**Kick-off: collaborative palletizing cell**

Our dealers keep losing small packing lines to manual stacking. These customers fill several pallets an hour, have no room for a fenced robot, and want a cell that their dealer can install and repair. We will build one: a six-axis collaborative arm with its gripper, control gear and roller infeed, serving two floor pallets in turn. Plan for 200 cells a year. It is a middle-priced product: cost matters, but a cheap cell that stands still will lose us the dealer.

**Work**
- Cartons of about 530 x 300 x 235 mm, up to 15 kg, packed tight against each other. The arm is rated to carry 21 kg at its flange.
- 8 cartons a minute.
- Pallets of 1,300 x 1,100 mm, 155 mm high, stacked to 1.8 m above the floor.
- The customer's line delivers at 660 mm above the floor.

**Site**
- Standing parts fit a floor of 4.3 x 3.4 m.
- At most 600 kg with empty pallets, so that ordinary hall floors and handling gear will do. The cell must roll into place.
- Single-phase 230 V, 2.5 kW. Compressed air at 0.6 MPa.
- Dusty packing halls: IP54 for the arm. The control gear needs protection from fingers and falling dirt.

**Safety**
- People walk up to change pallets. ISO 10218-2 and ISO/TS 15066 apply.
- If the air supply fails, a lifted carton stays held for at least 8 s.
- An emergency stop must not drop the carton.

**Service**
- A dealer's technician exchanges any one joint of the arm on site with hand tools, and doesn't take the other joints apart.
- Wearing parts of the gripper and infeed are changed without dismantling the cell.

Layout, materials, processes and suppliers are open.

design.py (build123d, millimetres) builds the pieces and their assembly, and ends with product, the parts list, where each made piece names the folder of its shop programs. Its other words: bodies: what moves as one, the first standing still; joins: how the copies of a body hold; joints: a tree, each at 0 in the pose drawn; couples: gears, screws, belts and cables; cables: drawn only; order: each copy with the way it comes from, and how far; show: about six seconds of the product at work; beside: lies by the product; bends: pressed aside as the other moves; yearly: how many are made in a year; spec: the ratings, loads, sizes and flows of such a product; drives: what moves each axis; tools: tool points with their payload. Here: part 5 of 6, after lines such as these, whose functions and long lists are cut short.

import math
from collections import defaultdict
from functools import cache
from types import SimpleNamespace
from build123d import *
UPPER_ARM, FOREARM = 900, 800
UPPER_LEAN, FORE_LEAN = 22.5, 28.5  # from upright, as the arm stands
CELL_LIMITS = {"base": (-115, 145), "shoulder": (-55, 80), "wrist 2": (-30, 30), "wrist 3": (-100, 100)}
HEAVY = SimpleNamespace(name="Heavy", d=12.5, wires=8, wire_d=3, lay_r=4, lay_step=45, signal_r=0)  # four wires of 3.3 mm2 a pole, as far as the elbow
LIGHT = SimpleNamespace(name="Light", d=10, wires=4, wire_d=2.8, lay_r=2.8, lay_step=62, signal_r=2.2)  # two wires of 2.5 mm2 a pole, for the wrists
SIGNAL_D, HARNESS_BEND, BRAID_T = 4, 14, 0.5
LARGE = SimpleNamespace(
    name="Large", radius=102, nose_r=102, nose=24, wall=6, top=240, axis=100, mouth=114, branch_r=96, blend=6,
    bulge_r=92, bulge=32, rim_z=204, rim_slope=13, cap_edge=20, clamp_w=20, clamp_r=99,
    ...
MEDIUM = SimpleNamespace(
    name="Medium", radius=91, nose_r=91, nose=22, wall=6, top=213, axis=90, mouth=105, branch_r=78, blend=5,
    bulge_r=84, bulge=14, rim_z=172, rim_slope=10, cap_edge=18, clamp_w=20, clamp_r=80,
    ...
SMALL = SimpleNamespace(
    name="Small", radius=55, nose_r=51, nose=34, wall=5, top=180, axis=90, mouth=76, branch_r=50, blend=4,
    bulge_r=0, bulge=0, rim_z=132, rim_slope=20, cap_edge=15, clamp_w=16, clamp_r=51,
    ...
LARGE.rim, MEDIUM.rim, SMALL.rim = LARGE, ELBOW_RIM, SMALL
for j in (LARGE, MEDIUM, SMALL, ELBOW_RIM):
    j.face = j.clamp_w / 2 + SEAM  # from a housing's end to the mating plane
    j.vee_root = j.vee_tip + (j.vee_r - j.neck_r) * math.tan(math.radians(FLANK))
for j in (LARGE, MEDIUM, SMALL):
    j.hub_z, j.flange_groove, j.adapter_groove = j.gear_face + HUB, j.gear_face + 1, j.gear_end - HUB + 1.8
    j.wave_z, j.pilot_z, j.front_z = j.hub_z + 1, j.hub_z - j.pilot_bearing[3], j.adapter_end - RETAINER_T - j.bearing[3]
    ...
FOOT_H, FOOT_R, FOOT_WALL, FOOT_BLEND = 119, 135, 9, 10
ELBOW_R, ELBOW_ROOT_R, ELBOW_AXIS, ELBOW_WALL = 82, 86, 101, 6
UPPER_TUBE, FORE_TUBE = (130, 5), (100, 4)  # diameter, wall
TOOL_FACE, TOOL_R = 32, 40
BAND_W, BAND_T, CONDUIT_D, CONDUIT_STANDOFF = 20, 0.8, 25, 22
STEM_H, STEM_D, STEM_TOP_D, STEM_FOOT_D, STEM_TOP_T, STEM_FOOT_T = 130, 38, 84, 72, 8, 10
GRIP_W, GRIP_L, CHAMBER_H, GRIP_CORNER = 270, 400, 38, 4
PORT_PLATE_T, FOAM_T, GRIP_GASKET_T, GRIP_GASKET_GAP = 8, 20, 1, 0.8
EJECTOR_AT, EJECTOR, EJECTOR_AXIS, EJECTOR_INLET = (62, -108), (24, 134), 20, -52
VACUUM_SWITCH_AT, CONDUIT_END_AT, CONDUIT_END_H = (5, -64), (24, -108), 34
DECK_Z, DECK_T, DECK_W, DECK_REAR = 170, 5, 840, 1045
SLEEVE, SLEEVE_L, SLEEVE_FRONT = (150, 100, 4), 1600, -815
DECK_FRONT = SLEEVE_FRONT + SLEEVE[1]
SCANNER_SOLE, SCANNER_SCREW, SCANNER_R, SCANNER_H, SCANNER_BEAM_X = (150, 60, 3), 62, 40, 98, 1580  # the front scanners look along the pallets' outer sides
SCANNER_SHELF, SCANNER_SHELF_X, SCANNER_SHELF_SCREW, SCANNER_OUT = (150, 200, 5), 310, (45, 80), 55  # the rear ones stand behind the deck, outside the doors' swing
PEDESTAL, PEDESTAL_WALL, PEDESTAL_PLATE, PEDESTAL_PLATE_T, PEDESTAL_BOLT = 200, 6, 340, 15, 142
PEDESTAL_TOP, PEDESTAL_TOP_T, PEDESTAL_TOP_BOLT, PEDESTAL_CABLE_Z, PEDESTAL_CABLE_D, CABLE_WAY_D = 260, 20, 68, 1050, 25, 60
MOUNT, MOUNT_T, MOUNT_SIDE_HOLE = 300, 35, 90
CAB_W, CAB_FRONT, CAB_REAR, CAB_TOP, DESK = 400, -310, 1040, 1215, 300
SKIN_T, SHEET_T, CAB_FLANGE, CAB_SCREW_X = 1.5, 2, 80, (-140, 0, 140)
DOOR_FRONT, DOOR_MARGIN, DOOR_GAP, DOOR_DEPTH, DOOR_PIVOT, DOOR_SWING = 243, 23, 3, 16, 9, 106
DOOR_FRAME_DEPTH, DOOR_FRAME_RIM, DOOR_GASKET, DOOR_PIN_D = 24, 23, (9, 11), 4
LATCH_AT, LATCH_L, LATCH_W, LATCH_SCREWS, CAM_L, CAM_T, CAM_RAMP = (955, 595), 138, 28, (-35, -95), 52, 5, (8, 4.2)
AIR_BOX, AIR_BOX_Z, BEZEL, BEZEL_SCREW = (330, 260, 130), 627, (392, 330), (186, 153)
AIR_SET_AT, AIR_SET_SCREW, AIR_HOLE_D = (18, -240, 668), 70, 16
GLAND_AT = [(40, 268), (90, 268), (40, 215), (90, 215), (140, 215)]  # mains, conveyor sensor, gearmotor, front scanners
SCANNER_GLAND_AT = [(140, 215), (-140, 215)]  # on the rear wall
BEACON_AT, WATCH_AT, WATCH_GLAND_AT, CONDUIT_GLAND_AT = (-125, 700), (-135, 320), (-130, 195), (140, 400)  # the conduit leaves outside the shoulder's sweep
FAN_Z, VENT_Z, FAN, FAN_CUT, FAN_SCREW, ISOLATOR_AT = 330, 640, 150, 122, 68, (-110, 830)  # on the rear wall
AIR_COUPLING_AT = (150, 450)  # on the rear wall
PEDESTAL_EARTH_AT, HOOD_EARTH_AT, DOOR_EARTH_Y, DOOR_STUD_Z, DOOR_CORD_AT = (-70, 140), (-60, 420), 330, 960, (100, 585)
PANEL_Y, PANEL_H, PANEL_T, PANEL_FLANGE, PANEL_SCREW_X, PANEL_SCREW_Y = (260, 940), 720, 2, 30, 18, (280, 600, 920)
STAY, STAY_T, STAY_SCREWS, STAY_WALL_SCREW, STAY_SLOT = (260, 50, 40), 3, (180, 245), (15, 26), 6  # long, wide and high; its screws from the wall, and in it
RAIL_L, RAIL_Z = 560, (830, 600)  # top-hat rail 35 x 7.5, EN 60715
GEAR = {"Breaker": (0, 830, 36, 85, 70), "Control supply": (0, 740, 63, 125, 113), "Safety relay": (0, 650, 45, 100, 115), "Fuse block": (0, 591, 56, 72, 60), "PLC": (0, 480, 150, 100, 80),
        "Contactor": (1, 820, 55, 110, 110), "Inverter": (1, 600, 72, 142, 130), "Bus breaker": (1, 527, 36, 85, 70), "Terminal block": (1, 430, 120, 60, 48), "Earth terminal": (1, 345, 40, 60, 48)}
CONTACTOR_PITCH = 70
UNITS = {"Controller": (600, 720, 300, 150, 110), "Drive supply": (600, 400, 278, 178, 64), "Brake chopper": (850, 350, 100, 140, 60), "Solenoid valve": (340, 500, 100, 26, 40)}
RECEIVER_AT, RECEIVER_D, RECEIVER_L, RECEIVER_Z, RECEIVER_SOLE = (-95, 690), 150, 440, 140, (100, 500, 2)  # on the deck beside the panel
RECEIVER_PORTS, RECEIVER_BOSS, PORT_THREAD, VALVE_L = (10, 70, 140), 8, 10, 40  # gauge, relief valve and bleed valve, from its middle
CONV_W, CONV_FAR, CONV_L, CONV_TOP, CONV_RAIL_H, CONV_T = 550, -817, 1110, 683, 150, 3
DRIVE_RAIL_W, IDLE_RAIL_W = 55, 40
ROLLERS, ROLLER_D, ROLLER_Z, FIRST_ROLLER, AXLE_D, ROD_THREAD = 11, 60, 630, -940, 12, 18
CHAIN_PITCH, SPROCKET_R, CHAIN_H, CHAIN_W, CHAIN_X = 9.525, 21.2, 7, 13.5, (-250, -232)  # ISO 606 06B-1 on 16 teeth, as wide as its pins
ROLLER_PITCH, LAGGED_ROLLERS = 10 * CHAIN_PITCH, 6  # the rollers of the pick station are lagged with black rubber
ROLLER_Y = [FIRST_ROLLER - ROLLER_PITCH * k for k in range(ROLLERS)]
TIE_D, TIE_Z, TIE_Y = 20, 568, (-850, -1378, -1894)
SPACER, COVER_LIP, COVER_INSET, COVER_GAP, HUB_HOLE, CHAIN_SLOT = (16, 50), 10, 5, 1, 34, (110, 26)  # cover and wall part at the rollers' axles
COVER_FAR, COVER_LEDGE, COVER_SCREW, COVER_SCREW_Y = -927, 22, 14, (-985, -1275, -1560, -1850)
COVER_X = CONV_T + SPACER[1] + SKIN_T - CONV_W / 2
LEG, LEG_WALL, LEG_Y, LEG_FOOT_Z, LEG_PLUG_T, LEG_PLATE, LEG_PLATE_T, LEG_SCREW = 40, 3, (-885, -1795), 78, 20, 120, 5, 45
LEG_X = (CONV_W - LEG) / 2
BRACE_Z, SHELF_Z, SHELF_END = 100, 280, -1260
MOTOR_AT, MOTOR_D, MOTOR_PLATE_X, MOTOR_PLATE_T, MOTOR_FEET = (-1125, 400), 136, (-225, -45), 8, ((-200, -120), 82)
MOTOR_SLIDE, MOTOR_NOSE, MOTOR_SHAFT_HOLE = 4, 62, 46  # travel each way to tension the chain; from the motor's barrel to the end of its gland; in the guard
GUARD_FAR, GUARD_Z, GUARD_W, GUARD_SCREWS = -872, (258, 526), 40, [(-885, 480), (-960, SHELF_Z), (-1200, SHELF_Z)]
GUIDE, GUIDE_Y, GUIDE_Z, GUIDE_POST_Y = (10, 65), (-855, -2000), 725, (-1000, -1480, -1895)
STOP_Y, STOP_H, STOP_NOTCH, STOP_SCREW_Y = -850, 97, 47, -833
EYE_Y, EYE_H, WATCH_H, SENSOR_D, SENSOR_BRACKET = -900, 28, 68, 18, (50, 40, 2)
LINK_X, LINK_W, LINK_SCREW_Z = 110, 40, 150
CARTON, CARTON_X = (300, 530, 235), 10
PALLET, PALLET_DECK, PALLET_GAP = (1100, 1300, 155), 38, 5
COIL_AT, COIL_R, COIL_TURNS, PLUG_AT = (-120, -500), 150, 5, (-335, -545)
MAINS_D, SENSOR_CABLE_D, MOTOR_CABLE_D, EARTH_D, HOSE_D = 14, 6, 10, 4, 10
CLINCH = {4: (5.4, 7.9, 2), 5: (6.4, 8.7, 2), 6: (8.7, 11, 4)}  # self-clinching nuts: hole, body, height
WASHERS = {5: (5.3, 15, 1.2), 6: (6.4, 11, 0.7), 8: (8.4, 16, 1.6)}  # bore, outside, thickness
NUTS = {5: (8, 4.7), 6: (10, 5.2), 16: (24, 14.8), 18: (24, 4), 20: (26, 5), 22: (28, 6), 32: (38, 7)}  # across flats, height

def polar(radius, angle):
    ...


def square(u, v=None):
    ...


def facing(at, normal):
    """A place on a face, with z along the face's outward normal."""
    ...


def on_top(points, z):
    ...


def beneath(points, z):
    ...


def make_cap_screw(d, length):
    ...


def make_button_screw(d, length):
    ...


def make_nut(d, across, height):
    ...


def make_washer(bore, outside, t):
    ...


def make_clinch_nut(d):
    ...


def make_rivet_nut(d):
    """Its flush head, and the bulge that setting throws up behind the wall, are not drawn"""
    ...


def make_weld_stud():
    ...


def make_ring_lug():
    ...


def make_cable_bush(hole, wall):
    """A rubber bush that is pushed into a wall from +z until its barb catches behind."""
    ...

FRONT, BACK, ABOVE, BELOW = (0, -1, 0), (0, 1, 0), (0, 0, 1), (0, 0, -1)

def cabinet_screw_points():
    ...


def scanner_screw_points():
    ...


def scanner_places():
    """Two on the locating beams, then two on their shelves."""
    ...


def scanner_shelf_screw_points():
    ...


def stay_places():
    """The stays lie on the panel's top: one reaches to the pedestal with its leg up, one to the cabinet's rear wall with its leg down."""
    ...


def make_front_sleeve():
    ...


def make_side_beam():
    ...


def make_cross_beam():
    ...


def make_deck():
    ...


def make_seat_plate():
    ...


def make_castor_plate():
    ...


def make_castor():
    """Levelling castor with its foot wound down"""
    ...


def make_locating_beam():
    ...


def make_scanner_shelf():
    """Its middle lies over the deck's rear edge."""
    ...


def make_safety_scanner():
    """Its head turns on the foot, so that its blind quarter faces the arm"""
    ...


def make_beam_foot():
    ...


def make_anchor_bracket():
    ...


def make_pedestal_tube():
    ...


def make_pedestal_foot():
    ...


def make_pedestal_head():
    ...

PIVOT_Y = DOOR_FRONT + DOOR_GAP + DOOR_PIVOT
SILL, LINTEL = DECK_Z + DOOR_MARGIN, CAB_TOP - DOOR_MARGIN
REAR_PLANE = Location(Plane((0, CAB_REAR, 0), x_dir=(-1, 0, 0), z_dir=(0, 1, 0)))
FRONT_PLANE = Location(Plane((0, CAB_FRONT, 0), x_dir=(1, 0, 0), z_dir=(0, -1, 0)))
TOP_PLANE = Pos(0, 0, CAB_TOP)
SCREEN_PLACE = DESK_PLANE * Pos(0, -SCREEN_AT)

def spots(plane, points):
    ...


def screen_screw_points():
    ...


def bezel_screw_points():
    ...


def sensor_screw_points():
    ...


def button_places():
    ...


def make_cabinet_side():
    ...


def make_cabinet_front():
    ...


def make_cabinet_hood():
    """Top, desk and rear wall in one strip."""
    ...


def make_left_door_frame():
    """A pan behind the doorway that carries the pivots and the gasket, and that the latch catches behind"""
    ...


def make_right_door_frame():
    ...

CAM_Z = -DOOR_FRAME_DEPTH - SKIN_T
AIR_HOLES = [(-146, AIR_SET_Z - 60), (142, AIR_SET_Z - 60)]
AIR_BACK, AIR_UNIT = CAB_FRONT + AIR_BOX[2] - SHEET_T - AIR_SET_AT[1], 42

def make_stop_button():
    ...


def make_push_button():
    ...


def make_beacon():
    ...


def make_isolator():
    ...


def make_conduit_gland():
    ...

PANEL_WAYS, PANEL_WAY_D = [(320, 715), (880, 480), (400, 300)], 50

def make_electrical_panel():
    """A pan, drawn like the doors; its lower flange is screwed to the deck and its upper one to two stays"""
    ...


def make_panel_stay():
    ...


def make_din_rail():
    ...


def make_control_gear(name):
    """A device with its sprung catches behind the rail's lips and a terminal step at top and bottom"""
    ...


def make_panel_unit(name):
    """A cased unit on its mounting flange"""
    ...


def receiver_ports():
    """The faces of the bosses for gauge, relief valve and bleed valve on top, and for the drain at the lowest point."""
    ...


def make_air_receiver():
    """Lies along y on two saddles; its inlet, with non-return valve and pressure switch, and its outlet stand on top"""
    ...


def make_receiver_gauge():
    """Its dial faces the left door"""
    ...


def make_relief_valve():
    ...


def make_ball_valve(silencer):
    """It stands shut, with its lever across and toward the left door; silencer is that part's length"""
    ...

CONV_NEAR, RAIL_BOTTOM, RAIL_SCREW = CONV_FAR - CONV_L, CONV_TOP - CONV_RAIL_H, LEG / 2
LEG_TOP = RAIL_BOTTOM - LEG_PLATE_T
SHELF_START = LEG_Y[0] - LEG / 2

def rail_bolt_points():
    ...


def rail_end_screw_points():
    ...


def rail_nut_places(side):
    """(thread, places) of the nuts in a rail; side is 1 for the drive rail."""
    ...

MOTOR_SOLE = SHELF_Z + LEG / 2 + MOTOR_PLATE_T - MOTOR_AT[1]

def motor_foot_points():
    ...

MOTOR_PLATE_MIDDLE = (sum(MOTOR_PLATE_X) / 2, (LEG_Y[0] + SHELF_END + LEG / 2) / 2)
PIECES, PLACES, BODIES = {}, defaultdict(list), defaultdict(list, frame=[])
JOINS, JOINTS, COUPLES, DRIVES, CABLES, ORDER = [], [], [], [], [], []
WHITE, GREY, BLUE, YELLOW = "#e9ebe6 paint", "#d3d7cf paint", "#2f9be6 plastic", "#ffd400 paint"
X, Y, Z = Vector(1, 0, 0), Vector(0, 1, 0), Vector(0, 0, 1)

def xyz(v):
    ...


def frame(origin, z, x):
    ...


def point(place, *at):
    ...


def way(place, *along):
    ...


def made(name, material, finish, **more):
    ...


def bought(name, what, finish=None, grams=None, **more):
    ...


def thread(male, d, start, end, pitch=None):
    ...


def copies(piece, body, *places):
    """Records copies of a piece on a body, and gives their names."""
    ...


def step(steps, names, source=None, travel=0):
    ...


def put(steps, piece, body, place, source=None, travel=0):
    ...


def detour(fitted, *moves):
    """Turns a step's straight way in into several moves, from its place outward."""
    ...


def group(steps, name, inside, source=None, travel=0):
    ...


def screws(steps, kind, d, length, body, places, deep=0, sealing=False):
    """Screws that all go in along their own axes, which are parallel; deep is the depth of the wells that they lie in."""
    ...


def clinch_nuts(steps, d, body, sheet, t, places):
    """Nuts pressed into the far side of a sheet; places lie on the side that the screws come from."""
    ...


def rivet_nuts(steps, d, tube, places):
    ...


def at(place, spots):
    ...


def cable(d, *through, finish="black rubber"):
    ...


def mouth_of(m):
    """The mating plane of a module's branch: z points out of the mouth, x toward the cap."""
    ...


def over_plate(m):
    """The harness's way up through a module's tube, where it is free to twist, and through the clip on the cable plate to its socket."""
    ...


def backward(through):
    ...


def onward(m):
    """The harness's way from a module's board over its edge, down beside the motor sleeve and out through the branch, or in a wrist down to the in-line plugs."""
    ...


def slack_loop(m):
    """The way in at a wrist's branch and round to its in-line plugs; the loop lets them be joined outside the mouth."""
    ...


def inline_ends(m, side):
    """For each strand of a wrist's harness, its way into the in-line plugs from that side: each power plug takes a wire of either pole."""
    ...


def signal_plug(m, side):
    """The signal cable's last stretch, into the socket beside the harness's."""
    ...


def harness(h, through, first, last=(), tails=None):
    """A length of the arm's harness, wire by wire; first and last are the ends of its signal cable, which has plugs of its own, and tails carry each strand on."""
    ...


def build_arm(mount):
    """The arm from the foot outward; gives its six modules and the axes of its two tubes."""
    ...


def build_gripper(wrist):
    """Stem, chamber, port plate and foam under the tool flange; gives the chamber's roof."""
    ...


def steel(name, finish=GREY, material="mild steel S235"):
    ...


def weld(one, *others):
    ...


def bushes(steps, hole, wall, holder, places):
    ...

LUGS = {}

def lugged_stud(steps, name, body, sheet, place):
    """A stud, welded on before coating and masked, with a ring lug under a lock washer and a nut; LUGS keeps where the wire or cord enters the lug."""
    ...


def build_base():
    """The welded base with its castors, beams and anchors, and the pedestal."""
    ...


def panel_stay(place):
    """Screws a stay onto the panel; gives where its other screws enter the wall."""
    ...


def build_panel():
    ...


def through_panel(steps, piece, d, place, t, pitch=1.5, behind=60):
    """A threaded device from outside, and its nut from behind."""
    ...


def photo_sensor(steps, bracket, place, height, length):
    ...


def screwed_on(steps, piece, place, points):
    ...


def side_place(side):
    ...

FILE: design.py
def build_cabinet():
    """The cabinet is welded and fitted out, then lowered over pedestal and panel; gives the mounting plate."""
    shell, steps, sheet = [], [], lambda name: steel(name, GREY, "steel DC01")
    hood = put(shell, sheet("Cabinet hood"), "frame", Pos())
    for places in (spots(SCREEN_PLACE, screen_screw_points()), spots(TOP_PLANE * Pos(*WATCH_AT), sensor_screw_points()), [place for z in (FAN_Z, VENT_Z) for place in spots(REAR_PLANE * Pos(0, z), square(FAN_SCREW))]):
        clinch_nuts(shell, 4, "frame", hood, SHEET_T, places)
    lugged_stud(shell, "hood", "frame", hood, frame((*HOOD_EARTH_AT, CAB_TOP - SHEET_T), -Z, -Y))
    for side, door in ((-1, "left door"), (1, "right door")):
        lugged_stud(shell, f"{door} stay", "frame", hood, frame((side * DOOR_CORD_AT[0], DOOR_CORD_AT[1], CAB_TOP - SHEET_T), -Z, X * side))
    front_steps = []
    front = put(front_steps, sheet("Cabinet front"), "frame", Pos())
    clinch_nuts(front_steps, 4, "frame", front, SHEET_T, spots(FRONT_PLANE * Pos(0, AIR_BOX_Z), bezel_screw_points()))
    group(shell, "front wall", front_steps, -Y, 90)
    weld(hood, front)
    frames = {}
    for side, hand in ((-1, "Left"), (1, "Right")):
        wall_steps = []
        wall = put(wall_steps, sheet("Cabinet side"), "frame", side_place(side) * Pos(0, 0, -SKIN_T * (side > 0)))
        frames[side] = put(wall_steps, sheet(f"{hand} door frame"), "frame", side_place(side), -X * side, 20)
        group(shell, f"{hand.lower()} wall", wall_steps, X * side, 40)
        weld(wall, frames[side], hood, front)
    group(steps, "cabinet shell", shell)
    operator_thread = [thread(True, 22, (0, 0, 0), (0, 0, -16), 1.5)]
    stop = bought("Stop button", "emergency stop button, 22 mm, two break contacts", "red plastic", 70, threads=operator_thread)
    push = bought("Push button", "push button, 22 mm, 24 V", "green plastic", 40, threads=operator_thread)
    cable_gland = lambda d: bought(f"Cable gland {d}", f"cable gland M20 x 1.5 for a cable of {d}", "black plastic", 15, threads=[thread(True, 20, (0, 0, 0), (0, 0, -10), 1.5)])
    for piece, d, place in [*zip((stop, push, push), (22, 22, 22), button_places()),
                            (bought("Beacon", "signal lamp with buzzer, 22 mm mount, 24 V", "black plastic", 80, threads=operator_thread), 22, TOP_PLANE * Pos(*BEACON_AT)),
                            (bought("Isolator", "mains isolator switch, 2 poles, 230 V 25 A, 22 mm mount", "red plastic", 150, threads=operator_thread), 22, REAR_PLANE * Pos(*ISOLATOR_AT)),
                            (bought("Conduit gland", "conduit gland M32 x 1.5", "black plastic", 35, threads=[thread(True, 32, (0, 0, 0), (0, 0, -10), 1.5)]), 32, TOP_PLANE * Pos(*CONDUIT_GLAND_AT)),
                            (bought("Air coupling", "bulkhead air coupling M20 x 1.5, plug 7.2 to push-in 10", "brass", 60, threads=[thread(True, 20, (0, 0, 0), (0, 0, -24), 1.5)]), 20, REAR_PLANE * Pos(*AIR_COUPLING_AT)),
                            *((cable_gland(d), 20, place) for d, place in zip((SENSOR_CABLE_D, MAINS_D, SENSOR_CABLE_D, MOTOR_CABLE_D, *[SENSOR_CABLE_D] * 4), spots(TOP_PLANE, [WATCH_GLAND_AT]) + spots(FRONT_PLANE, GLAND_AT) + spots(REAR_PLANE, SCANNER_GLAND_AT)))]:
        through_panel(steps, piece, d, place, SHEET_T)
    for fitted in steps[-3::2]:  # the nuts of the rear scanners' glands come in from below, past the rear flange
        detour(fitted, -Y * (CAB_FLANGE + 10), -Z * 100)
    for piece, place, points in [(bought("Touch screen", "touch screen 13.3 inch, 24 V", "black plastic", 2200), SCREEN_PLACE, screen_screw_points()),
                                 (bought("Filter fan", "filter fan 24 V 5 W", "light grey plastic", 500), REAR_PLANE * Pos(0, FAN_Z), square(FAN_SCREW))]:
        screwed_on(steps, piece, place, points)
    photo_sensor(steps, "Tall sensor bracket", TOP_PLANE * Pos(*WATCH_AT), WATCH_H, 6)
    group(ORDER, "cabinet", steps, Z, CAB_TOP - DECK_Z + 20)
    screws(ORDER, "Button", 5, 8, "frame", on_top(cabinet_screw_points(), DECK_Z + SHEET_T))
    fixings = [facing(p + Y * SHEET_T, Y) for p in panel_stay(stay_places()[1])]
    screws(ORDER, "Button", 5, 12, "frame", fixings)
    step(ORDER, copies(bought("Nut M5", "ISO4032 M5", "zinc steel"), "frame", *(place * Pos(0, 0, -SHEET_T - STAY_T - NUTS[5][1]) for place in fixings)), -Y, 15)
    detour(ORDER[-4], X * STAY[1], -Y * 70, X * CAB_W / 2)  # stay and nuts come in by the right door's opening
    detour(ORDER[-1], -Y * 70, X * (CAB_W / 2 + STAY[1]))

    box_steps, steps, recess, air = [], [], FRONT_PLANE * Pos(0, AIR_BOX_Z), Pos(*AIR_SET_AT)
    air_box = put(box_steps, sheet("Air box"), "frame", recess)
    weld(air_box, put(box_steps, sheet("Air box bezel"), "frame", recess, -Y, 20))
    group(steps, "air recess", box_steps)
    bushes(steps, AIR_HOLE_D, SHEET_T, air_box, spots(recess * Pos(0, 0, SHEET_T - AIR_BOX[2]), AIR_HOLES))
    what = "air set G1/4, 1 MPa: venting shut-off valve, filter regulator, gauge and mist separator"
    step(steps, copies(bought("Air set body", what, "black plastic", 700), "frame", air)
         + copies(bought("Air set bowl", what, "#8d9196 paint", 150), "frame", *(air * Pos(side * AIR_UNIT, 0, -28) for side in (-1, 1)))
         + copies(bought("Air set gauge", what, "white plastic", 60), "frame", air * facing((0, -24, 0), -Y))
         + copies(bought("Air set valve", what, "#1682b8 paint", 90), "frame", air * facing((-AIR_UNIT - 35, 0, 0), -X)), -Y, 140)
    fixings = [air * facing((side * AIR_SET_SCREW, AIR_BACK - 3, 50), FRONT) for side in (-1, 1)]
    screws(steps, "Button", 5, 12, "frame", fixings, 130)
    step(steps, copies(bought("Nut M5", "ISO4032 M5", "zinc steel"), "frame", *(place * Pos(0, 0, -3 - SHEET_T - NUTS[5][1]) for place in fixings)), Y, 15)
    group(ORDER, "air unit", steps, -Y, 150)
    screws(ORDER, "Button", 4, 6, "frame", spots(recess * Pos(0, 0, SHEET_T), bezel_screw_points()))

    for side, hand in ((-1, "Left"), (1, "Right")):
        door, latch, steps, out, pivot = f"{hand.lower()} door", f"{hand.lower()} latch", [], X * side, Vector(side * (CAB_W / 2 - DOOR_PIVOT), PIVOT_Y, 0)
        gasket = bought("Door gasket", f"foam gasket strip {DOOR_GASKET[0]} x {DOOR_GASKET[1]}, self-adhesive", "black foam", 45, material="foam")
        JOINS.append([put(ORDER, gasket, "frame", side_place(side) * Pos(0, 0, -side * (DOOR_FRAME_DEPTH - DOOR_GASKET[1] / 2) - DOOR_GASKET[1] / 2), out, 40), frames[side], "glue"])
        put(ORDER, bought("Hinge spacer", "nylon spacer 9 x 4.2 x 4.5", "white plastic", 1, material="PA6"), "frame", Pos(pivot + Z * (SILL - DOOR_GAP + SKIN_T)), Z, 20)
        lock, what = frame((side * CAB_W / 2, *LATCH_AT), out, Y * side), "quarter-turn handle latch"
        leaf = put(steps, sheet(f"{hand} door"), door, side_place(side))
        for z, outward in ((SILL + DOOR_GAP, -Z), (LINTEL - DOOR_GAP, Z)):
            clinch_nuts(steps, 5, door, leaf, SHEET_T, [facing(pivot + Z * z, outward)])
        for use, y in (("earth", DOOR_EARTH_Y), ("cord", DOOR_CORD_AT[1])):
            lugged_stud(steps, f"{door} {use}", door, leaf, frame((side * (CAB_W / 2 - SHEET_T), y, DOOR_STUD_Z), -out, -Z))
        case, handle = step(steps, copies(bought("Latch case", what, "chrome", 160, threads=[thread(False, 4, (0, v, 0), (0, v, 5)) for v in LATCH_SCREWS]), door, lock)
                            + copies(bought("Latch handle", what, "chrome", 110, threads=[thread(False, 5, (0, 0, CAM_Z - CAM_T + 0.2), (0, 0, CAM_Z + 8))]), latch, lock), out, 40)
        screws(steps, "Button", 4, 6, door, at(lock, beneath([(0, v) for v in LATCH_SCREWS], -SHEET_T)), DOOR_DEPTH)
        group(ORDER, door, steps, out, 40)
        cam = put(ORDER, bought("Latch cam", f"latch cam {CAM_L} with ramps, for an 8 square", "zinc steel", 32), latch, lock * Pos(0, 0, CAM_Z - CAM_T) * Rot(0, 0, 90 - 90 * side), -out, 20)
        put(ORDER, bought("Washer M5", "wide washer ISO 7093, M5", "zinc steel", 1.5), latch, lock * Pos(0, 0, CAM_Z - CAM_T - WASHERS[5][2]), -out, 20)
        screws(ORDER, "Button", 5, 10, latch, at(lock, beneath([(0, 0)], CAM_Z - CAM_T - WASHERS[5][2])))
        for fitted in ORDER[-3:]:  # by way of the vent
            detour(fitted, -out * (CAB_W / 2 + CAM_Z - 30), Z * (VENT_Z - LATCH_AT[1]), Y * 150)
        pin = bought("Hinge pin", f"screw-in hinge pin M5, pin {DOOR_PIN_D}", "zinc steel", 3, threads=[thread(True, 5, (0, 0, 0), (0, 0, -4))])
        for z, inward in ((SILL + DOOR_GAP + SHEET_T, Z), (LINTEL - DOOR_GAP - SHEET_T, -Z)):
            put(ORDER, pin, door, facing(pivot + Z * z + inward * CLINCH[5][2], inward), inward, 18)
        # The handle stays set by a wave spring inside the bought latch, which is not drawn
        JOINTS.append({"name": latch, "type": "hinge", "on": door, "moves": latch, "at": xyz(lock.position), "axis": xyz(X), "range": [0, 90], "holds_by": [handle, case]})
        # A cord stops the door at about 95 degrees; the range runs on to where the door would meet the side
        JOINTS.append({"name": door, "type": "hinge", "on": "frame", "moves": door, "at": xyz(pivot + Z * SILL), "axis": xyz(Z * -side), "range": [0, DOOR_SWING], "after": {latch: 90}, "holds_by": [cam, frames[side]]})

    screwed_on(ORDER, bought("Outlet filter", "outlet filter 150 x 150", "light grey plastic", 150), REAR_PLANE * Pos(0, VENT_Z), square(FAN_SCREW))
    mount = put(ORDER, made("Mounting plate", "aluminium 6061-T6", WHITE), "frame", TOP_PLANE, Z, 20)
    screws(ORDER, "Cap", 16, 35, "frame", on_top(square(PEDESTAL_TOP_BOLT), CAB_TOP + MOUNT_T - 17), 17)
    put(ORDER, bought("Mains plug", "mains plug 230 V 16 A", "white plastic", 70), "frame", Pos(*PLUG_AT, DECK_Z), Z, 20)
    return mount


def build_conveyor():
    stand, steps, legs = [], [], {}
    across = lambda x, y, z: frame((x, y, z), X, Y)
    for side in (-1, 1):
        for y in LEG_Y:
            legs[side, y] = put(stand, steel("Leg"), "frame", frame((side * LEG_X, y, (LEG_TOP + LEG_FOOT_Z) / 2), -X if y == LEG_Y[0] and side < 0 else Y, Z), Z if stand else None, 20)
    braces = [put(stand, steel("Brace"), "frame", Pos(0, y, z) * Rot(0 if (y, z) == (LEG_Y[0], BRACE_Z) else 180, 0, 0), Y, 60) for y, z in ((LEG_Y[0], BRACE_Z), (LEG_Y[1], BRACE_Z), (LEG_Y[0], SHELF_Z), (SHELF_END + LEG / 2, SHELF_Z))]
    for brace, y in zip(braces, (*LEG_Y, LEG_Y[0])):
        weld(brace, legs[-1, y], legs[1, y])
    weld(put(stand, steel("Stretcher"), "frame", Pos(0, sum(LEG_Y) / 2, BRACE_Z) * Rot(0, 0, 90), -Z, 60), *braces[:2])
    arms = {side: put(stand, steel("Shelf arm"), "frame", Pos(side * LEG_X, (SHELF_START + SHELF_END) / 2, SHELF_Z) * Rot(0, 0, 90), X * side, 60) for side in (-1, 1)}
    for side, arm in arms.items():
        weld(arm, legs[side, LEG_Y[0]], braces[3])
    weld(put(stand, steel("Motor plate"), "frame", Pos(*MOTOR_PLATE_MIDDLE, SHELF_Z + LEG / 2), Z, 20), *braces[2:])
    for (side, y), leg in legs.items():
        weld(leg, put(stand, steel("Leg plate"), "frame", Pos(side * LEG_X, y, LEG_TOP), Z, 20), put(stand, steel("Leg plug"), "frame", Pos(side * LEG_X, y, LEG_FOOT_Z - LEG_PLUG_T), -Z, 20))
    rivet_nuts(stand, 6, braces[0], on_top([(side * LINK_X, LEG_Y[0]) for side in (-1, 1)], BRACE_Z + LEG / 2))
    rivet_nuts(stand, 6, legs[-1, LEG_Y[0]], [facing((-CONV_W / 2, *GUARD_SCREWS[0]), -X)])
    for side in (-1, 1):
        rivet_nuts(stand, 6, arms[-1], [facing((side * LEG / 2 - LEG_X, *spot), X * side) for spot in GUARD_SCREWS[1:]])
    group(steps, "conveyor stand", stand)
    for side, y in legs:
        foot_steps = []
        put(foot_steps, bought("Levelling foot", "levelling foot M16, 96 across", "zinc steel", 520, threads=[thread(True, 16, (0, 0, 32), (0, 0, 110))]), "frame", Pos(side * LEG_X, y))
        put(foot_steps, bought("Nut M16", "ISO4032 M16", "zinc steel"), "frame", Pos(side * LEG_X, y, LEG_FOOT_Z - LEG_PLUG_T - NUTS[16][1]), Z, 80)
        group(steps, f"foot {len(PLACES['Levelling foot'])}", foot_steps, -Z, 70)

    steps.append({"put": copies(steel("Guard back", GREY, "steel DC01"), "frame", across(LEG - CONV_W / 2, 0, 0)), "path": [xyz(X * 4), xyz(Z * 290)]})
    screws(steps, "Button", 6, 16, "frame", [facing((LEG - CONV_W / 2 + SKIN_T, *spot), X) for spot in GUARD_SCREWS[1:]])
    what = "geared motor 230 V 200 W, 15:1, 93 rpm, 18 Nm"
    motor, shaft = copies(bought("Gearmotor", what, "#23403c paint", 7500), "frame", across(0, *MOTOR_AT)) + copies(bought("Gearmotor shaft", what, "steel", 215), "conveyor", across(0, *MOTOR_AT))
    steps.append({"put": [motor, shaft], "path": [xyz(X * 50), xyz(Z * 260)]})
    feet = on_top([(x, MOTOR_AT[0] + y) for x, y in motor_foot_points()], MOTOR_AT[1] + MOTOR_SOLE + 10)
    step(steps, copies(bought("Washer M8", "ISO7089 M8", "zinc steel"), "frame", *feet), Z, 170)
    screws(steps, "Cap", 8, 20, "frame", [foot * Pos(0, 0, WASHERS[8][2]) for foot in feet], 150)
    sprocket = put(steps, bought("Motor sprocket", "sprocket 06B-1, 16 teeth, bore 22 with keyway", "steel", 160), "conveyor", across(CHAIN_X[0], *MOTOR_AT), -X, 40)
    JOINS.append([sprocket, shaft, "press"])  # a light press on the key, locked by a set screw that is not drawn
    JOINTS.append({"name": "conveyor", "type": "hinge", "on": "frame", "moves": "conveyor", "at": [MOTOR_PLATE_X[0] + 20, *MOTOR_AT], "axis": xyz(-X)})
    DRIVES.append({"joint": "conveyor", "by": [motor, shaft], "rated": 18, "peak": 32, "speed": 560})

    def rail_with_nuts(name, side, source, travel):
        aside, place = [], across(side * CONV_W / 2, 0, 0)
        sheet = put(aside, steel(name), "frame", place)
        for d, places in rail_nut_places(-side):
            clinch_nuts(aside, d, "frame", sheet, CONV_T, at(place, places))
        group(steps, name.lower() + " with nuts", aside, source, travel)

    def rail_screws(side, tie_length):
        screws(steps, "Button", 6, 12, "frame", beneath([(side * LEG_X, y + k * LEG_SCREW) for y in LEG_Y for k in (-1, 1)], LEG_TOP))
        for length, points in ((16, rail_bolt_points()[:ROLLERS]), (tie_length, rail_bolt_points()[ROLLERS:])):
            screws(steps, "Button", 8, length, "frame", [facing((side * CONV_W / 2, *spot), X * side) for spot in points])

    rail_with_nuts("Idle rail", 1, Z, 20)
    step(steps, copies(steel("Tie rod", "zinc steel"), "frame", *(across(0, y, TIE_Z) for y in TIE_Y)), -X, 60)
    half = CONV_W / 2 - CONV_T
    tapped = [thread(False, 8, (0, 0, side * half), (0, 0, side * (half - ROD_THREAD))) for side in (-1, 1)]
    wheels, names = [sprocket], ["conveyor"]
    for k, y in enumerate(ROLLER_Y):
        names.append(f"roller {k + 1}")
        roller, kind, finish = ("Lagged roller", "rubber-lagged ", "black rubber") if k < LAGGED_ROLLERS else ("Roller", "", "zinc steel")
        what = f"{kind}conveyor roller {ROLLER_D} x 450 with double sprocket 06B-1"
        wheels += copies(bought(roller, what, finish, 1500, material="mild steel S235"), names[-1], across(0, y, ROLLER_Z))
        step(steps, copies(bought(f"{roller} axle", what, "steel", 450, threads=tapped), "frame", across(0, y, ROLLER_Z)) + wheels[-1:], -X, 60)
        JOINTS.append({"name": names[-1], "type": "hinge", "on": "frame", "moves": names[-1], "at": [0, y, ROLLER_Z], "axis": xyz(-X)})
    rail_screws(1, 16)
    steps.append({"put": copies(steel("Chain wall", GREY, "steel DC01"), "frame", across(COVER_X, 0, 0)), "path": [xyz(Z * -20), xyz(Y * CONV_L)]})
    spacer = bought("Cover spacer", "steel spacer {} x 8.4 x {}".format(*SPACER), "zinc steel", 57)
    step(steps, copies(spacer, "frame", *(across(CONV_T - CONV_W / 2, y, TIE_Z) for y in TIE_Y)), -X, 60)
    rail_with_nuts("Drive rail", -1, -X, 70)
    rail_screws(-1, 70)
    # Each chain is laid over its sprockets from above, and closed there with its connecting link.
    centres = [Vector(0, *MOTOR_AT), *(Vector(0, y, ROLLER_Z) for y in ROLLER_Y)]
    for k, (a, b) in enumerate(zip(centres, centres[1:])):
        piece = bought("Roller chain", "roller chain 06B-1, 36 links", "blackened steel", 140) if k else bought("Drive chain", "roller chain 06B-1, 78 links", "blackened steel", 300)
        belt = copies(piece, "frame", frame((a + b) / 2 + X * CHAIN_X[k % 2], X, b - a))
        COUPLES.append({"follows": names[k + 1], "drive": names[k], "between": wheels[k:k + 2], "belt": belt[0]})
        steps.append({"put": belt, "in_place": "opened"})
    for y, inward in ((CONV_NEAR, Y), (CONV_FAR, -Y)):
        put(steps, steel("Rail end", GREY, "steel DC01"), "frame", frame((-CONV_W / 2 - SHEET_T, y, CONV_TOP - CONV_RAIL_H / 2), X, inward), -inward, 30)
    screws(steps, "Button", 5, 10, "frame", [facing((-CONV_W / 2 - SHEET_T, *spot), -X) for spot in rail_end_screw_points()])
    put(steps, steel("Chain cover", GREY, "steel DC01"), "frame", across(COVER_X, 0, 0), Z, 70)
    screws(steps, "Button", 5, 8, "frame", on_top([(COVER_SCREW - CONV_W / 2, y) for y in COVER_SCREW_Y], CONV_TOP + SKIN_T))
    put(steps, steel("Chain guard", GREY, "steel DC01"), "frame", Pos(), -X, 60)
    screws(steps, "Button", 6, 16, "frame", [facing((-CONV_W / 2 - SKIN_T, *spot), -X) for spot in GUARD_SCREWS])

    put(steps, made("End stop", "stainless steel 304", "stainless steel"), "frame", frame((0, STOP_Y, CONV_TOP), Z, Y), Z, 20)
    edge = CONV_W / 2 - IDLE_RAIL_W
    for k, y in enumerate(GUIDE_POST_Y):
        aside = []
        clinch_nuts(aside, 6, "frame", put(aside, steel("Guide bracket", "zinc steel"), "frame", Pos(edge, y, CONV_TOP)), CONV_T, [facing((edge, y, GUIDE_Z), -X)])
        group(steps, f"guide post {k + 1}", aside, Z, 20)
    screws(steps, "Button", 6, 10, "frame", on_top([(side * LEG_X, STOP_SCREW_Y) for side in (-1, 1)] + [(LEG_X, y) for y in GUIDE_POST_Y], CONV_TOP + CONV_T), STOP_H)
    put(steps, made("Side guide", "acetal (POM)", "#5b595e plastic"), "frame", across(edge - GUIDE[0], 0, GUIDE_Z), Z, 80)
    screws(steps, "Countersunk", 6, 20, "frame", [facing((edge - GUIDE[0], y, GUIDE_Z), -X) for y in GUIDE_POST_Y])
    photo_sensor(steps, "Low sensor bracket", Pos(-edge, EYE_Y, CONV_TOP) * Rot(0, 0, 180), EYE_H, 8)
    group(ORDER, "conveyor unit", steps, -Y, 60)
    links = [frame((side * LINK_X, SLEEVE_FRONT, BRACE_Z + LEG / 2), Z, -Y) for side in (-1, 1)]
    step(ORDER, copies(steel("Conveyor link"), "frame", *links), Z, 60)
    screws(ORDER, "Button", 6, 16, "frame", [facing((side * LINK_X, SLEEVE_FRONT - CONV_T, LINK_SCREW_Z), FRONT) for side in (-1, 1)], 90)
    screws(ORDER, "Button", 6, 16, "frame", on_top([(side * LINK_X, LEG_Y[0]) for side in (-1, 1)], BRACE_Z + LEG / 2 + CONV_T))


def build_scanners():
    """Four scanners at the cell's corners, so that no full stack hides anyone."""
    shelves = [Pos(side * SCANNER_SHELF_X, DECK_REAR, DECK_Z) for side in (-1, 1)]
    step(ORDER, copies(steel("Scanner shelf", YELLOW), "frame", *shelves), Z, 20)
    screws(ORDER, "Button", 5, 10, "frame", on_top(scanner_shelf_screw_points(), DECK_Z + SCANNER_SHELF[2]))
    scanner, places = bought("Safety scanner", "safety laser scanner 24 V, 270 degrees, protective field 5 m, PL d, on a foot that turns", YELLOW, 800), scanner_places()
    step(ORDER, copies(scanner, "frame", *places), Z, 20)
    for length, pair in ((16, places[:2]), (10, places[2:])):
        screws(ORDER, "Button", 6, length, "frame", [spot for place in pair for spot in spots(place * Pos(0, 0, SCANNER_SOLE[2]), scanner_screw_points())], SCANNER_H)


PICK = Vector(CARTON_X, STOP_Y - CARTON[1] / 2, ROLLER_Z + ROLLER_D / 2)
CARRY, SWING = 220, 90  # how high the carton is lifted, and how far it is swung to the right pallet

def build_work():
    """Two pallets, the first cartons of a layer, and the carton at the stop; gives what only stands beside the cell."""
    pallet = bought("Pallet", "plastic pallet 1300 x 1100, nine legs", "#4a4a4e plastic", 8000, material="HDPE", prop=True)
    carton = bought("Carton", "carton 530 x 300 x 235, with its goods", "#cfae82 paint", 6000, material="card", prop=True)
    x, y = DECK_W / 2 + PALLET_GAP, DECK_FRONT + PALLET_GAP
    pallets = step(ORDER, copies(pallet, "frame", *(Pos(side * (x + PALLET[0] / 2), y + PALLET[1] / 2) for side in (-1, 1))), Z, 200)
    stacked = [put(ORDER, carton, "frame", place, Z, 40) for place in (Pos(x + 30 + CARTON[1] / 2, y + 8 + CARTON[0] / 2, PALLET[2]) * Rot(0, 0, 90), Pos(x + 34 + CARTON[1] + CARTON[0] / 2, y + 8 + CARTON[1] / 2, PALLET[2]))]
    JOINS.extend([name, pallets[1], "rests"] for name in stacked)
    put(ORDER, carton, "carton", Pos(PICK), Z, 150)
    JOINTS.append({"name": "carton", "type": "turn-slide", "on": "frame", "moves": "carton", "at": [0, 0, PICK.Z], "axis": xyz(Z), "loose": True, "range": {"slide": [PALLET[2] - PICK.Z, CARRY], "turn": [0, SWING]},
                   "after": {"carton.slide": CARRY, "carton.turn": SWING}})
    return pallets + stacked


def build_conduit(modules, roof):
    """The conduit from the cabinet's top through the holders to the gripper, and the hose and lead that leave it there.

    It is 3.9 m long and slides in its holders. The loop over the elbow stores its slack, and pays it out to the spans at base and wrist."""
    held = []
    for body, (d, _) in (("upper arm", UPPER_TUBE), ("forearm", FORE_TUBE)):
        for place in PLACES[f"Conduit holder {d}"]:
            held += [(body, point(place, d / 2 + CONDUIT_STANDOFF, 0, z), way(place, 0, 0, 1)) for z in (-18, 18)]
    elbow = point(modules[2].place, 0, 0, MEDIUM.axis)
    knee = elbow + X * (MEDIUM.axis + MEDIUM.face + ELBOW_AXIS)
    outlet, clamped, down = Vector(*CONDUIT_GLAND_AT, CAB_TOP), point(roof, *CONDUIT_END_AT, CONDUIT_END_H), Vector(-1, 0, -1)
    end, inlet = clamped + down * 7, point(roof * Pos(*EJECTOR_AT), -20, EJECTOR_INLET, EJECTOR_AXIS)
    cable(CONDUIT_D, ("frame", outlet - Z * 30, Z), ("frame", outlet + Z * 100, Z), ("frame", outlet + Vector(0, 70, 360), (-0.1, 0, 1)), ("turret", (-50, 160, 1730), (-0.5, -0.8, -0.3)), *held[:4],
          ("upper arm", elbow + Vector(60, 240, 60), (0.1, 0.5, 1)), ("upper arm", elbow + Vector(150, 110, 390), (0.4, -1, 0)), ("forearm", knee + Vector(0, -135, 30), (0, -0.1, -1)), *held[4:],
          ("hand", point(roof, 124, -118, 205), (0, -0.05, -1)), ("tool", clamped - down * 10, down), ("tool", end, down))
    cable(8, ("tool", end - Y * 4, down), ("tool", end + Vector(-20, -28, -12), -Y), ("tool", inlet, X))
    cable(4, ("tool", end + Y * 6, down), ("tool", point(roof * Pos(*VACUUM_SWITCH_AT), 0, -15, 20), Y))


def build_wiring(modules, upper, fore):
    base, shoulder, elbow, *wrists = modules
    gear = lambda name, end, k=0, along=0: Vector(-0.4 * GEAR[name][4], GEAR[name][1] - k * CONTACTOR_PITCH + along, RAIL_Z[GEAR[name][0]] + end * GEAR[name][3] / 2)
    unit = lambda name, along, end: Vector(PANEL_T + UNITS[name][4] / 2, UNITS[name][0] + along, UNITS[name][1] + end * UNITS[name][3] / 2)
    hole = lambda k, dy=0, dz=0: Vector(1, PANEL_WAYS[k][0] + dy, PANEL_WAYS[k][1] + dz)
    run = lambda d, *through, **more: cable(d, *(("frame", p, v) for p, v in through), **more)
    gland = lambda k, d: [((GLAND_AT[k][0], y, GLAND_AT[k][1]), Y * d) for y in (CAB_FRONT - 50, CAB_FRONT + 25)[::d]]
    desk = lambda place, deep=48: (point(place, 0, 0, -deep), way(place, 0, 0, -1))
    isolator = point(REAR_PLANE, *ISOLATOR_AT, -48)

    # The arm's harness, from board to board; each length is finished and tested before it is threaded. The boards' plugs, 27.5 across corners, pass the bushes of base and shoulder.
    # From the elbow on, each length ends under the next clamp in three in-line plugs, 11.5 across corners, which pass a wrist's bushes.
    # The last board's spare signal socket takes the terminating plug, which is not drawn
    inward, outward = lambda m: backward(onward(m)), lambda m: backward(over_plate(m))
    rising = lambda along: [("frame", gear("Terminal block", 1, along=along) + Z * z, Z) for z in (20, 0)]
    pedestal = [("frame", (-45, 260, 760), (0, -0.4, 1)), *(("frame", (0, PEDESTAL / 2 + y, PEDESTAL_CABLE_Z), -Y) for y in (30, -20)), ("frame", (0, 0, CAB_TOP - 60), Z)]
    harness(HEAVY, [*rising(-40)[::-1], *pedestal, *over_plate(base)], backward(rising(-20)[::-1]), signal_plug(base, "tube"))
    harness(HEAVY, [*onward(base), *over_plate(shoulder)], signal_plug(base, "branch"), signal_plug(shoulder, "tube"))
    harness(HEAVY, [*onward(shoulder), *((shoulder.case, point(mouth_of(m), 0, 0, HARNESS_BEND), upper) for m in (shoulder, elbow)), *inward(elbow)], signal_plug(shoulder, "branch"), signal_plug(elbow, "branch"))
    knee = point(elbow.place, 0, 0, -MEDIUM.face - ELBOW_AXIS)
    forearm = [("forearm", knee - X * 50, X), ("forearm", knee + fore * 50, fore), ("forearm", point(mouth_of(wrists[0]), 0, 0, -SMALL.face), fore)]
    for before, between, after in zip([elbow, *wrists], (forearm, [], []), wrists):
        harness(LIGHT, [*outward(before), *between, *slack_loop(after)], signal_plug(before, "tube"), tails=inline_ends(after, 1))
        harness(LIGHT, onward(after), signal_plug(after, "branch"), tails=inline_ends(after, -1))

    # mains: plug, coil of spare cable, isolator, breaker, supplies and inverter
    coil = [((COIL_AT[0] + polar(COIL_R, a)[0], COIL_AT[1] + polar(COIL_R, a)[1], DECK_Z + MAINS_D / 2 + 1 + (a - 180) / 360 * (MAINS_D + 0.5)), (*polar(1, a + 90), 0)) for a in range(270, 91 + 360 * COIL_TURNS, 90)]
    run(MAINS_D, ((PLUG_AT[0] + 22, PLUG_AT[1], DECK_Z + 10), (1, -0.3, 0)), *coil, ((-345, -450, 290), (0, 0, 1)), ((-240, -430, 365), X), ((-40, -420, 300), (1, 0.3, -0.5)), *gland(0, 1),
        ((150, -150, 290), Y), ((150, 800, 270), Y), ((120, 940, 740), Z), (isolator, Y))
    run(8, (isolator, -Y), ((60, 930, 965), -X), (gear("Breaker", 1), -Z))
    run(6, (gear("Breaker", -1), -Z), (gear("Control supply", -1, along=15), Z))
    run(6, (gear("Breaker", -1, along=-10), -Z), ((-50, 720, 715), -Y), (gear("Inverter", 1), -Z))
    run(8, (gear("Breaker", -1, along=10), -Z), ((-60, 895, 560), -Z), (hole(1, 10), X), (unit("Drive supply", 110, 1), -Z))
    # 48 V through both contactors and the bus breaker to the terminals
    run(9, (unit("Drive supply", 80, 1), Z), (hole(1, -8, 8), -X), (gear("Contactor", -1), Z), finish="red plastic")
    run(9, (gear("Contactor", 1), Z), (gear("Contactor", 1, 1), -Z), finish="red plastic")
    run(9, (gear("Contactor", -1, 1), -Z), ((-40, 630, 480), -Y), (gear("Bus breaker", -1), Z), finish="red plastic")
    run(9, (gear("Bus breaker", 1), Z), (gear("Terminal block", 1, along=40), -Z), finish="red plastic")
    # 48 V from ahead of the contactors through a fuse for each line: straight on to the boards' logic, and through the safety relay's contacts to their gate drivers and brakes
    run(3, (unit("Drive supply", 60, 1), Z), (hole(1, -8, -10), -X), ((-70, 840, 720), (0, -1, 0.3)), (gear("Fuse block", -1, along=20), Z), finish="orange plastic")
    run(3, (gear("Fuse block", -1, along=-20), -Z), (gear("Terminal block", 1, along=15), -Z), finish="orange plastic")
    for k in (0, 1):
        run(3, (gear("Fuse block", 1, along=24 - 6 * k), Z), (gear("Safety relay", 1, along=-20 + 4 * k), -Z), finish="orange plastic")
        run(3, (gear("Safety relay", -1, along=-6 - 12 * k), -Z), ((-30 - 5 * k, 540, 740), -Y), (gear("Terminal block", 1, along=6 - 9 * k), -Z), finish="orange plastic")
    run(9, (unit("Drive supply", -110, -1), -Z), (hole(2, 0, -8), -X), (gear("Terminal block", -1, along=10), Z), finish="blue plastic")
    run(7, (unit("Brake chopper", -30, -1), -Z), ((30, 600, 260), -Y), (hole(2, -11, 6), -X), (gear("Terminal block", -1, along=25), Z), finish="red plastic")
    # earth, from the mains cable's third core to each unit and each painted part
    earth = lambda *through: cable(EARTH_D, *(p if len(p) == 3 else ("frame", *p) for p in through), finish="#a5c91e plastic")
    bar = lambda end, along: (gear("Earth terminal", end, along=along), Z * end)
    earth(bar(1, 15), ((-25, 370, 900), Z), ((-25, 600, 975), Y), ((60, 920, 985), X), (isolator, Y))
    earth(bar(1, 8), ((-50, 365, 1100), Z), LUGS["hood"])
    earth(bar(1, 0), ((-40, 400, 700), Y), ((-45, 680, 735), Y), (gear("Control supply", -1), Z))
    earth(bar(1, -8), ((-100, 345, 760), Z), ((-150, 335, 850), Z), LUGS["left door earth"])
    earth(bar(1, -15), ((-30, 295, 860), Z), ((10, 295, 925), X), ((140, 330, 850), X), LUGS["right door earth"])
    earth(bar(-1, -10), ((-50, 280, 280), -Z), LUGS["pedestal"])
    earth(bar(-1, 0), (hole(2, 12, -6), X), (unit("Drive supply", -125, -1), Z))
    earth(bar(-1, 10), ((-45, 470, 470), Y), (gear("Inverter", -1, along=-20), Z))
    for side, door in ((-1, "left door"), (1, "right door")):  # the cords that stop the doors
        x, y = side * (DOOR_CORD_AT[0] + 45), DOOR_CORD_AT[1]
        cable(5, *backward([LUGS[door + " cord"]]), (door, (x + side * 25, y, DOOR_STUD_Z - 110), X * -side), ("frame", (x, y, DOOR_STUD_Z), Z), ("frame", (x, y, CAB_TOP - 40), Z), LUGS[door + " stay"], finish="white plastic")
    # 24 V, stop circuit and signals
    signal = lambda *through: run(4, *through, finish="grey plastic")
    signal((gear("Control supply", 1), Z), ((-35, 660, 950), -Y), (gear("Fuse block", 1, along=10), -Z))
    signal((gear("Fuse block", 1), Z), (gear("Safety relay", 1, along=12), -Z))
    signal((gear("Fuse block", 1, along=-15), Z), (gear("PLC", 1, along=60), -Z))
    signal((gear("Fuse block", -1), -Z), ((-60, 450, 725), -Y), (hole(0, 10, 0), X), (unit("Controller", -130, 1) - Vector(0, 20, 60), Y))
    signal((gear("Safety relay", -1, along=18), -Z), ((-70, 600, 735), -Y), (gear("PLC", -1, along=45), Z))
    signal((gear("Safety relay", -1, along=6), -Z), ((-80, 450, 700), -Y), (hole(0, -10, 0), X), (unit("Controller", -130, 1) - Vector(0, 20, 80), Y))
    inlet, outlet = (Vector(*RECEIVER_AT, DECK_Z + RECEIVER_Z + RECEIVER_D / 2 + 30) + Y * (side * 40 - RECEIVER_L / 4) for side in (-1, 1))
    signal((inlet - Vector(0, 25, 4), Z), ((-110, 505, 700), Z), (gear("PLC", -1, along=20), Z))
    signal(desk(button_places()[0]), ((20, 840, 960), (-1, -1, 0)), (gear("Safety relay", 1, along=-12), -Z))
    for k in (0, 1):
        signal((gear("Safety relay", -1, along=12 - 12 * k), -Z), (gear("Contactor", 1, k, -18), -Z))
    signal((gear("Safety relay", -1, along=-14), -Z), (gear("Inverter", 1, along=20), -Z))
    signal(desk(button_places()[1]), ((-30, 760, 985), -Y), (gear("Safety relay", 1), -Z))
    for k, source in enumerate((desk(button_places()[2]), desk(SCREEN_PLACE, 42), desk(TOP_PLANE * Pos(*BEACON_AT)))):
        signal(source, ((-60, 640, 1010 + 8 * k), -Y), (gear("PLC", 1, along=40 - 15 * k), -Z))
    signal((gear("PLC", -1, along=-60), -Z), (hole(0, 0, 10), X), (unit("Controller", -130, 1) - Vector(0, 20, 40), Y))
    signal((gear("PLC", -1, along=-45), -Z), (hole(0, 0, -10), X), (unit("Solenoid valve", 0, 1), -Z))
    signal((gear("PLC", -1, along=60), -Z), (gear("Inverter", 1, along=-20), -Z))
    signal((unit("Controller", -130, -1), -Z), (hole(2, 10, 10), -X), (gear("Terminal block", -1, along=-20), Z))
    signal((gear("Fuse block", -1, along=10), -Z), ((-140, 680, 700), (0, 1, -0.5)), ((-140, 870, 560), (0, 1, -1)), ((-60, 945, 420), -Z), (point(REAR_PLANE, 40, FAN_Z, -62), Y))
    run(SENSOR_CABLE_D, (point(TOP_PLANE * Pos(*WATCH_AT), 40, 0, WATCH_H), X), ((WATCH_AT[0] + 50, WATCH_AT[1] - 50, CAB_TOP + 85), -Y), ((*WATCH_GLAND_AT, CAB_TOP + 40), -Z), ((*WATCH_GLAND_AT, CAB_TOP - 30), -Z), (gear("PLC", 1, along=-40), -Z))
    signal(((*CONDUIT_GLAND_AT, CAB_TOP - 30), -Z), (gear("PLC", 1, along=-60), -Z))
    run(SENSOR_CABLE_D, ((IDLE_RAIL_W - CONV_W / 2 - 40, EYE_Y, CONV_TOP + EYE_H), -X), ((-310, -820, 690), (0, 1, -0.8)), ((-150, -740, 480), (1, 0.6, -1)), *gland(1, 1), ((135, -150, 250), Y), ((135, 150, 270), Y), ((40, 215, 330), (-1, 0, 0.4)), ((-80, 250, 560), Z), (gear("PLC", -1, along=-20), Z))
    run(MOTOR_CABLE_D, ((-40, MOTOR_AT[0] + MOTOR_D / 2 + 40, MOTOR_AT[1]), Y), ((-40, MOTOR_AT[0] + MOTOR_D / 2 + MOTOR_NOSE + 10, MOTOR_AT[1]), Y), ((60, -830, 340), (0, 1, -0.6)), ((90, -560, 200), Y), *gland(2, 1), ((-140, -150, 230), Y), ((-140, 300, 260), Y), ((-140, 450, 410), (0, 1, 0.8)), (gear("Inverter", -1), Z))
    # scanners: the front ones along the sleeve and past the pedestal, the rear ones in by the rear wall
    for k, (side, place) in enumerate(zip((-1, 1, -1, 1), scanner_places())):
        start, end = (point(place, -side * SCANNER_R, 0, 20), X * -side), (gear("Safety relay", -1, along=6 * k - 9), Z)
        if k < 2:
            x, y = GLAND_AT[3 + k][0], place.position.Y
            run(SENSOR_CABLE_D, start, ((side * 1400, y, 176), X * -side), ((x + side * 90, y, 176), X * -side), ((x, y + 90, 180), Y), *gland(3 + k, 1), ((150 + 15 * k, -150, 222), Y), ((150 + 15 * k, 150, 228), Y),
                ((40, 205 - 10 * k, 300), (-1, 0, 0.4)), ((-95 - 10 * k, 245, 560), Z), ((-90 - 10 * k, 450, 725), Y), end)
        else:
            x, aside = -SCANNER_GLAND_AT[k - 2][0], -127 - 5 * side
            rise = [((50, 958, 235), -X), ((-85, 952, 420), Z)] if side > 0 else [((aside, 962, 300), Z)]
            run(SENSOR_CABLE_D, start, ((x + side * 40, CAB_REAR + 85, 205), X * -side), ((x, CAB_REAR + 45, 215), -Y), ((x, CAB_REAR - 25, 215), -Y), *rise, ((aside, 885, 570), (0, -1, 1)), ((aside, 700, 725), (0, -1, 0.4)), end)
    # air: coupling, air set, receiver, solenoid valve, conduit
    run(HOSE_D, (point(REAR_PLANE, *AIR_COUPLING_AT, -10), -Y), ((-AIR_COUPLING_AT[0], 300, AIR_COUPLING_AT[1]), -Y), (point(FRONT_PLANE * Pos(0, AIR_BOX_Z), *AIR_HOLES[0], -AIR_BOX[2] - 10), -Y),
        (Vector(*AIR_SET_AT) + Vector(-AIR_UNIT - 128, 10, -30), Z), (Vector(*AIR_SET_AT) - X * (AIR_UNIT + 91), X))
    run(HOSE_D, (Vector(*AIR_SET_AT) + X * (AIR_UNIT + 57), X), (point(FRONT_PLANE * Pos(0, AIR_BOX_Z), *AIR_HOLES[1], -AIR_BOX[2]), Y), ((140, 120, 520), Y), ((0, 215, 460), -X), ((-95, 420, 475), Y), (inlet, -Z), finish="blue plastic")
    run(HOSE_D, (outlet, Z), ((-115, 520, 495), -Y), ((-70, 300, 410), -Y), ((15, 230, 390), X), ((50, 280, 410), (-0.3, 1, 0.6)), (unit("Solenoid valve", -30, -1), Z), finish="blue plastic")
    run(HOSE_D, (point(Pos(*RECEIVER_AT, DECK_Z) * receiver_ports()[-1], 0, 0, VALVE_L), -Z), ((*RECEIVER_AT, DECK_Z - 2 * DECK_T), -Z), finish="blue plastic")  # condensate leaves through the deck
    run(HOSE_D, (unit("Solenoid valve", 30, 1), Z), ((*CONDUIT_GLAND_AT, CAB_TOP - 30), Z), finish="blue plastic")


def reach(roof, target, turn=0):
    """Axis values that put the foam's middle on target, with the tool upright and turned so far."""
    drop = CHAMBER_H + GRIP_GASKET_GAP + PORT_PLATE_T + FOAM_T + STEM_H + TOOL_FACE + SMALL.axis
    aside, wrist = roof.position.X, SMALL.axis + SMALL.face + SMALL.mouth
    out = math.sqrt(target.X ** 2 + target.Y ** 2 - aside ** 2)
    swing = math.degrees(math.atan2(target.X, -target.Y) - math.atan2(aside, out))
    far, high = out - wrist, target.Z + drop - (CAB_TOP + MOUNT_T + FOOT_H + LARGE.face + LARGE.axis)
    bend = math.acos((far ** 2 + high ** 2 - UPPER_ARM ** 2 - FOREARM ** 2) / (2 * UPPER_ARM * FOREARM))
    lean = math.atan2(far, high) - math.atan2(FOREARM * math.sin(bend), UPPER_ARM + FOREARM * math.cos(bend))
    shoulder, elbow = math.degrees(lean) - UPPER_LEAN, math.degrees(bend) - (180 - UPPER_LEAN - FORE_LEAN)
    axes = {"base": swing, "shoulder": shoulder, "elbow": elbow, "wrist 1": -shoulder - elbow, "wrist 2": 0, "wrist 3": turn - swing}
    assert all(low <= axes[name] <= high for name, (low, high) in CELL_LIMITS.items()), "outside the cell's limits"
    return {name: round(value, 2) for name, value in axes.items()}


def carrying(roof, lift, swing, seconds):
    target = (PICK + Z * (CARTON[2] + 0.5 + lift)).rotate(Axis.Z, swing)
    return {"move": {**reach(roof, target, swing), "carton.slide": lift, "carton.turn": swing}, "seconds": seconds}


build_base()
build_panel()
MODULES, UPPER_WAY, FORE_WAY = build_arm(build_cabinet())
ROOF = build_gripper(MODULES[-1])
build_conduit(MODULES, ROOF)
build_conveyor()
build_scanners()
BESIDE = build_work()
build_wiring(MODULES, UPPER_WAY, FORE_WAY)

if __name__ == "__main__":
    assembly = Compound(children=[
        *[place * make_front_sleeve() for place in PLACES["Front sleeve"]],  # Front sleeve
        *[place * make_side_beam() for place in PLACES["Side beam"]],  # Side beam
        *[place * make_cross_beam() for place in PLACES["Cross beam"]],  # Cross beam
        *[place * make_seat_plate() for place in PLACES["Seat plate"]],  # Seat plate
        *[place * make_castor_plate() for place in PLACES["Castor plate"]],  # Castor plate
        *[place * make_deck() for place in PLACES["Deck"]],  # Deck
        *[place * make_rivet_nut(6) for place in PLACES["Rivet nut M6"]],  # Rivet nut M6
        *[place * make_rivet_nut(8) for place in PLACES["Rivet nut M8"]],  # Rivet nut M8
        *[place * make_castor() for place in PLACES["Castor"]],  # Castor
        *[place * make_locating_beam() for place in PLACES["Locating beam"]],  # Locating beam
        *[place * make_beam_foot() for place in PLACES["Beam foot"]],  # Beam foot
        *[place * make_scanner_shelf() for place in PLACES["Scanner shelf"]],  # Scanner shelf
        *[place * make_safety_scanner() for place in PLACES["Safety scanner"]],  # Safety scanner
        *[place * make_button_screw(8, 20) for place in PLACES["Button screw M8x20"]],  # Button screw M8x20
        *[place * make_anchor_bracket() for place in PLACES["Anchor bracket"]],  # Anchor bracket
        *[place * make_pedestal_tube() for place in PLACES["Pedestal tube"]],  # Pedestal tube
        *[place * make_pedestal_foot() for place in PLACES["Pedestal foot"]],  # Pedestal foot
        *[place * make_pedestal_head() for place in PLACES["Pedestal head"]],  # Pedestal head
        *[place * make_weld_stud() for place in PLACES["Weld stud"]],  # Weld stud
        *[place * make_ring_lug() for place in PLACES["Ring lug"]],  # Ring lug
        *[place * make_washer(*WASHERS[6]) for place in PLACES["Lock washer M6"]],  # Lock washer M6
        *[place * make_nut(6, *NUTS[6]) for place in PLACES["Nut M6"]],  # Nut M6
        *[place * make_cable_bush(25, 6) for place in PLACES["Cable bush 25x6"]],  # Cable bush 25x6
        *[place * make_cap_screw(12, 35) for place in PLACES["Cap screw M12x35"]],  # Cap screw M12x35
        *[place * make_air_receiver() for place in PLACES["Air receiver"]],  # Air receiver
        *[place * make_cable_bush(16, 5) for place in PLACES["Cable bush 16x5"]],  # Cable bush 16x5
        *[place * make_receiver_gauge() for place in PLACES["Receiver gauge"]],  # Receiver gauge
        *[place * make_relief_valve() for place in PLACES["Relief valve"]],  # Relief valve
        *[place * make_ball_valve(25) for place in PLACES["Bleed valve"]],  # Bleed valve
        *[place * make_ball_valve(0) for place in PLACES["Drain valve"]],  # Drain valve
        *[place * make_electrical_panel() for place in PLACES["Electrical panel"]],  # Electrical panel
        *[place * make_panel_stay() for place in PLACES["Panel stay"]],  # Panel stay
        *[place * make_cable_bush(50, 2) for place in PLACES["Cable bush 50x2"]],  # Cable bush 50x2
        *[place * make_clinch_nut(4) for place in PLACES["Clinch nut M4"]],  # Clinch nut M4
        *[place * make_din_rail() for place in PLACES["DIN rail"]],  # DIN rail
        *[place * make_button_screw(4, 6) for place in PLACES["Button screw M4x6"]],  # Button screw M4x6
        *[place * make_control_gear("Breaker") for place in PLACES["Breaker"]],  # Breaker
        *[place * make_control_gear("Control supply") for place in PLACES["Control supply"]],  # Control supply
        *[place * make_control_gear("Safety relay") for place in PLACES["Safety relay"]],  # Safety relay
        *[place * make_control_gear("Fuse block") for place in PLACES["Fuse block"]],  # Fuse block
        *[place * make_control_gear("Bus breaker") for place in PLACES["Bus breaker"]],  # Bus breaker
        *[place * make_control_gear("PLC") for place in PLACES["PLC"]],  # PLC
        *[place * make_control_gear("Contactor") for place in PLACES["Contactor"]],  # Contactor
        *[place * make_control_gear("Inverter") for place in PLACES["Inverter"]],  # Inverter
        *[place * make_control_gear("Terminal block") for place in PLACES["Terminal block"]],  # Terminal block
        *[place * make_control_gear("Earth terminal") for place in PLACES["Earth terminal"]],  # Earth terminal
        *[place * make_panel_unit("Controller") for place in PLACES["Controller"]],  # Controller
        *[place * make_panel_unit("Drive supply") for place in PLACES["Drive supply"]],  # Drive supply
        *[place * make_panel_unit("Brake chopper") for place in PLACES["Brake chopper"]],  # Brake chopper
        *[place * make_panel_unit("Solenoid valve") for place in PLACES["Solenoid valve"]],  # Solenoid valve
        *[place * make_button_screw(5, 8) for place in PLACES["Button screw M5x8"]],  # Button screw M5x8
        *[place * make_cabinet_hood() for place in PLACES["Cabinet hood"]],  # Cabinet hood
        *[place * make_cabinet_front() for place in PLACES["Cabinet front"]],  # Cabinet front
        *[place * make_cabinet_side() for place in PLACES["Cabinet side"]],  # Cabinet side
        *[place * make_left_door_frame() for place in PLACES["Left door frame"]],  # Left door frame
        *[place * make_right_door_frame() for place in PLACES["Right door frame"]],  # Right door frame
        *[place * make_stop_button() for place in PLACES["Stop button"]],  # Stop button
        *[place * make_nut(22, *NUTS[22]) for place in PLACES["Nut M22"]],  # Nut M22
        *[place * make_push_button() for place in PLACES["Push button"]],  # Push button
        *[place * make_beacon() for place in PLACES["Beacon"]],  # Beacon
        *[place * make_isolator() for place in PLACES["Isolator"]],  # Isolator
        *[place * make_conduit_gland() for place in PLACES["Conduit gland"]],  # Conduit gland
        *[place * make_nut(32, *NUTS[32]) for place in PLACES["Nut M32"]],  # Nut M32
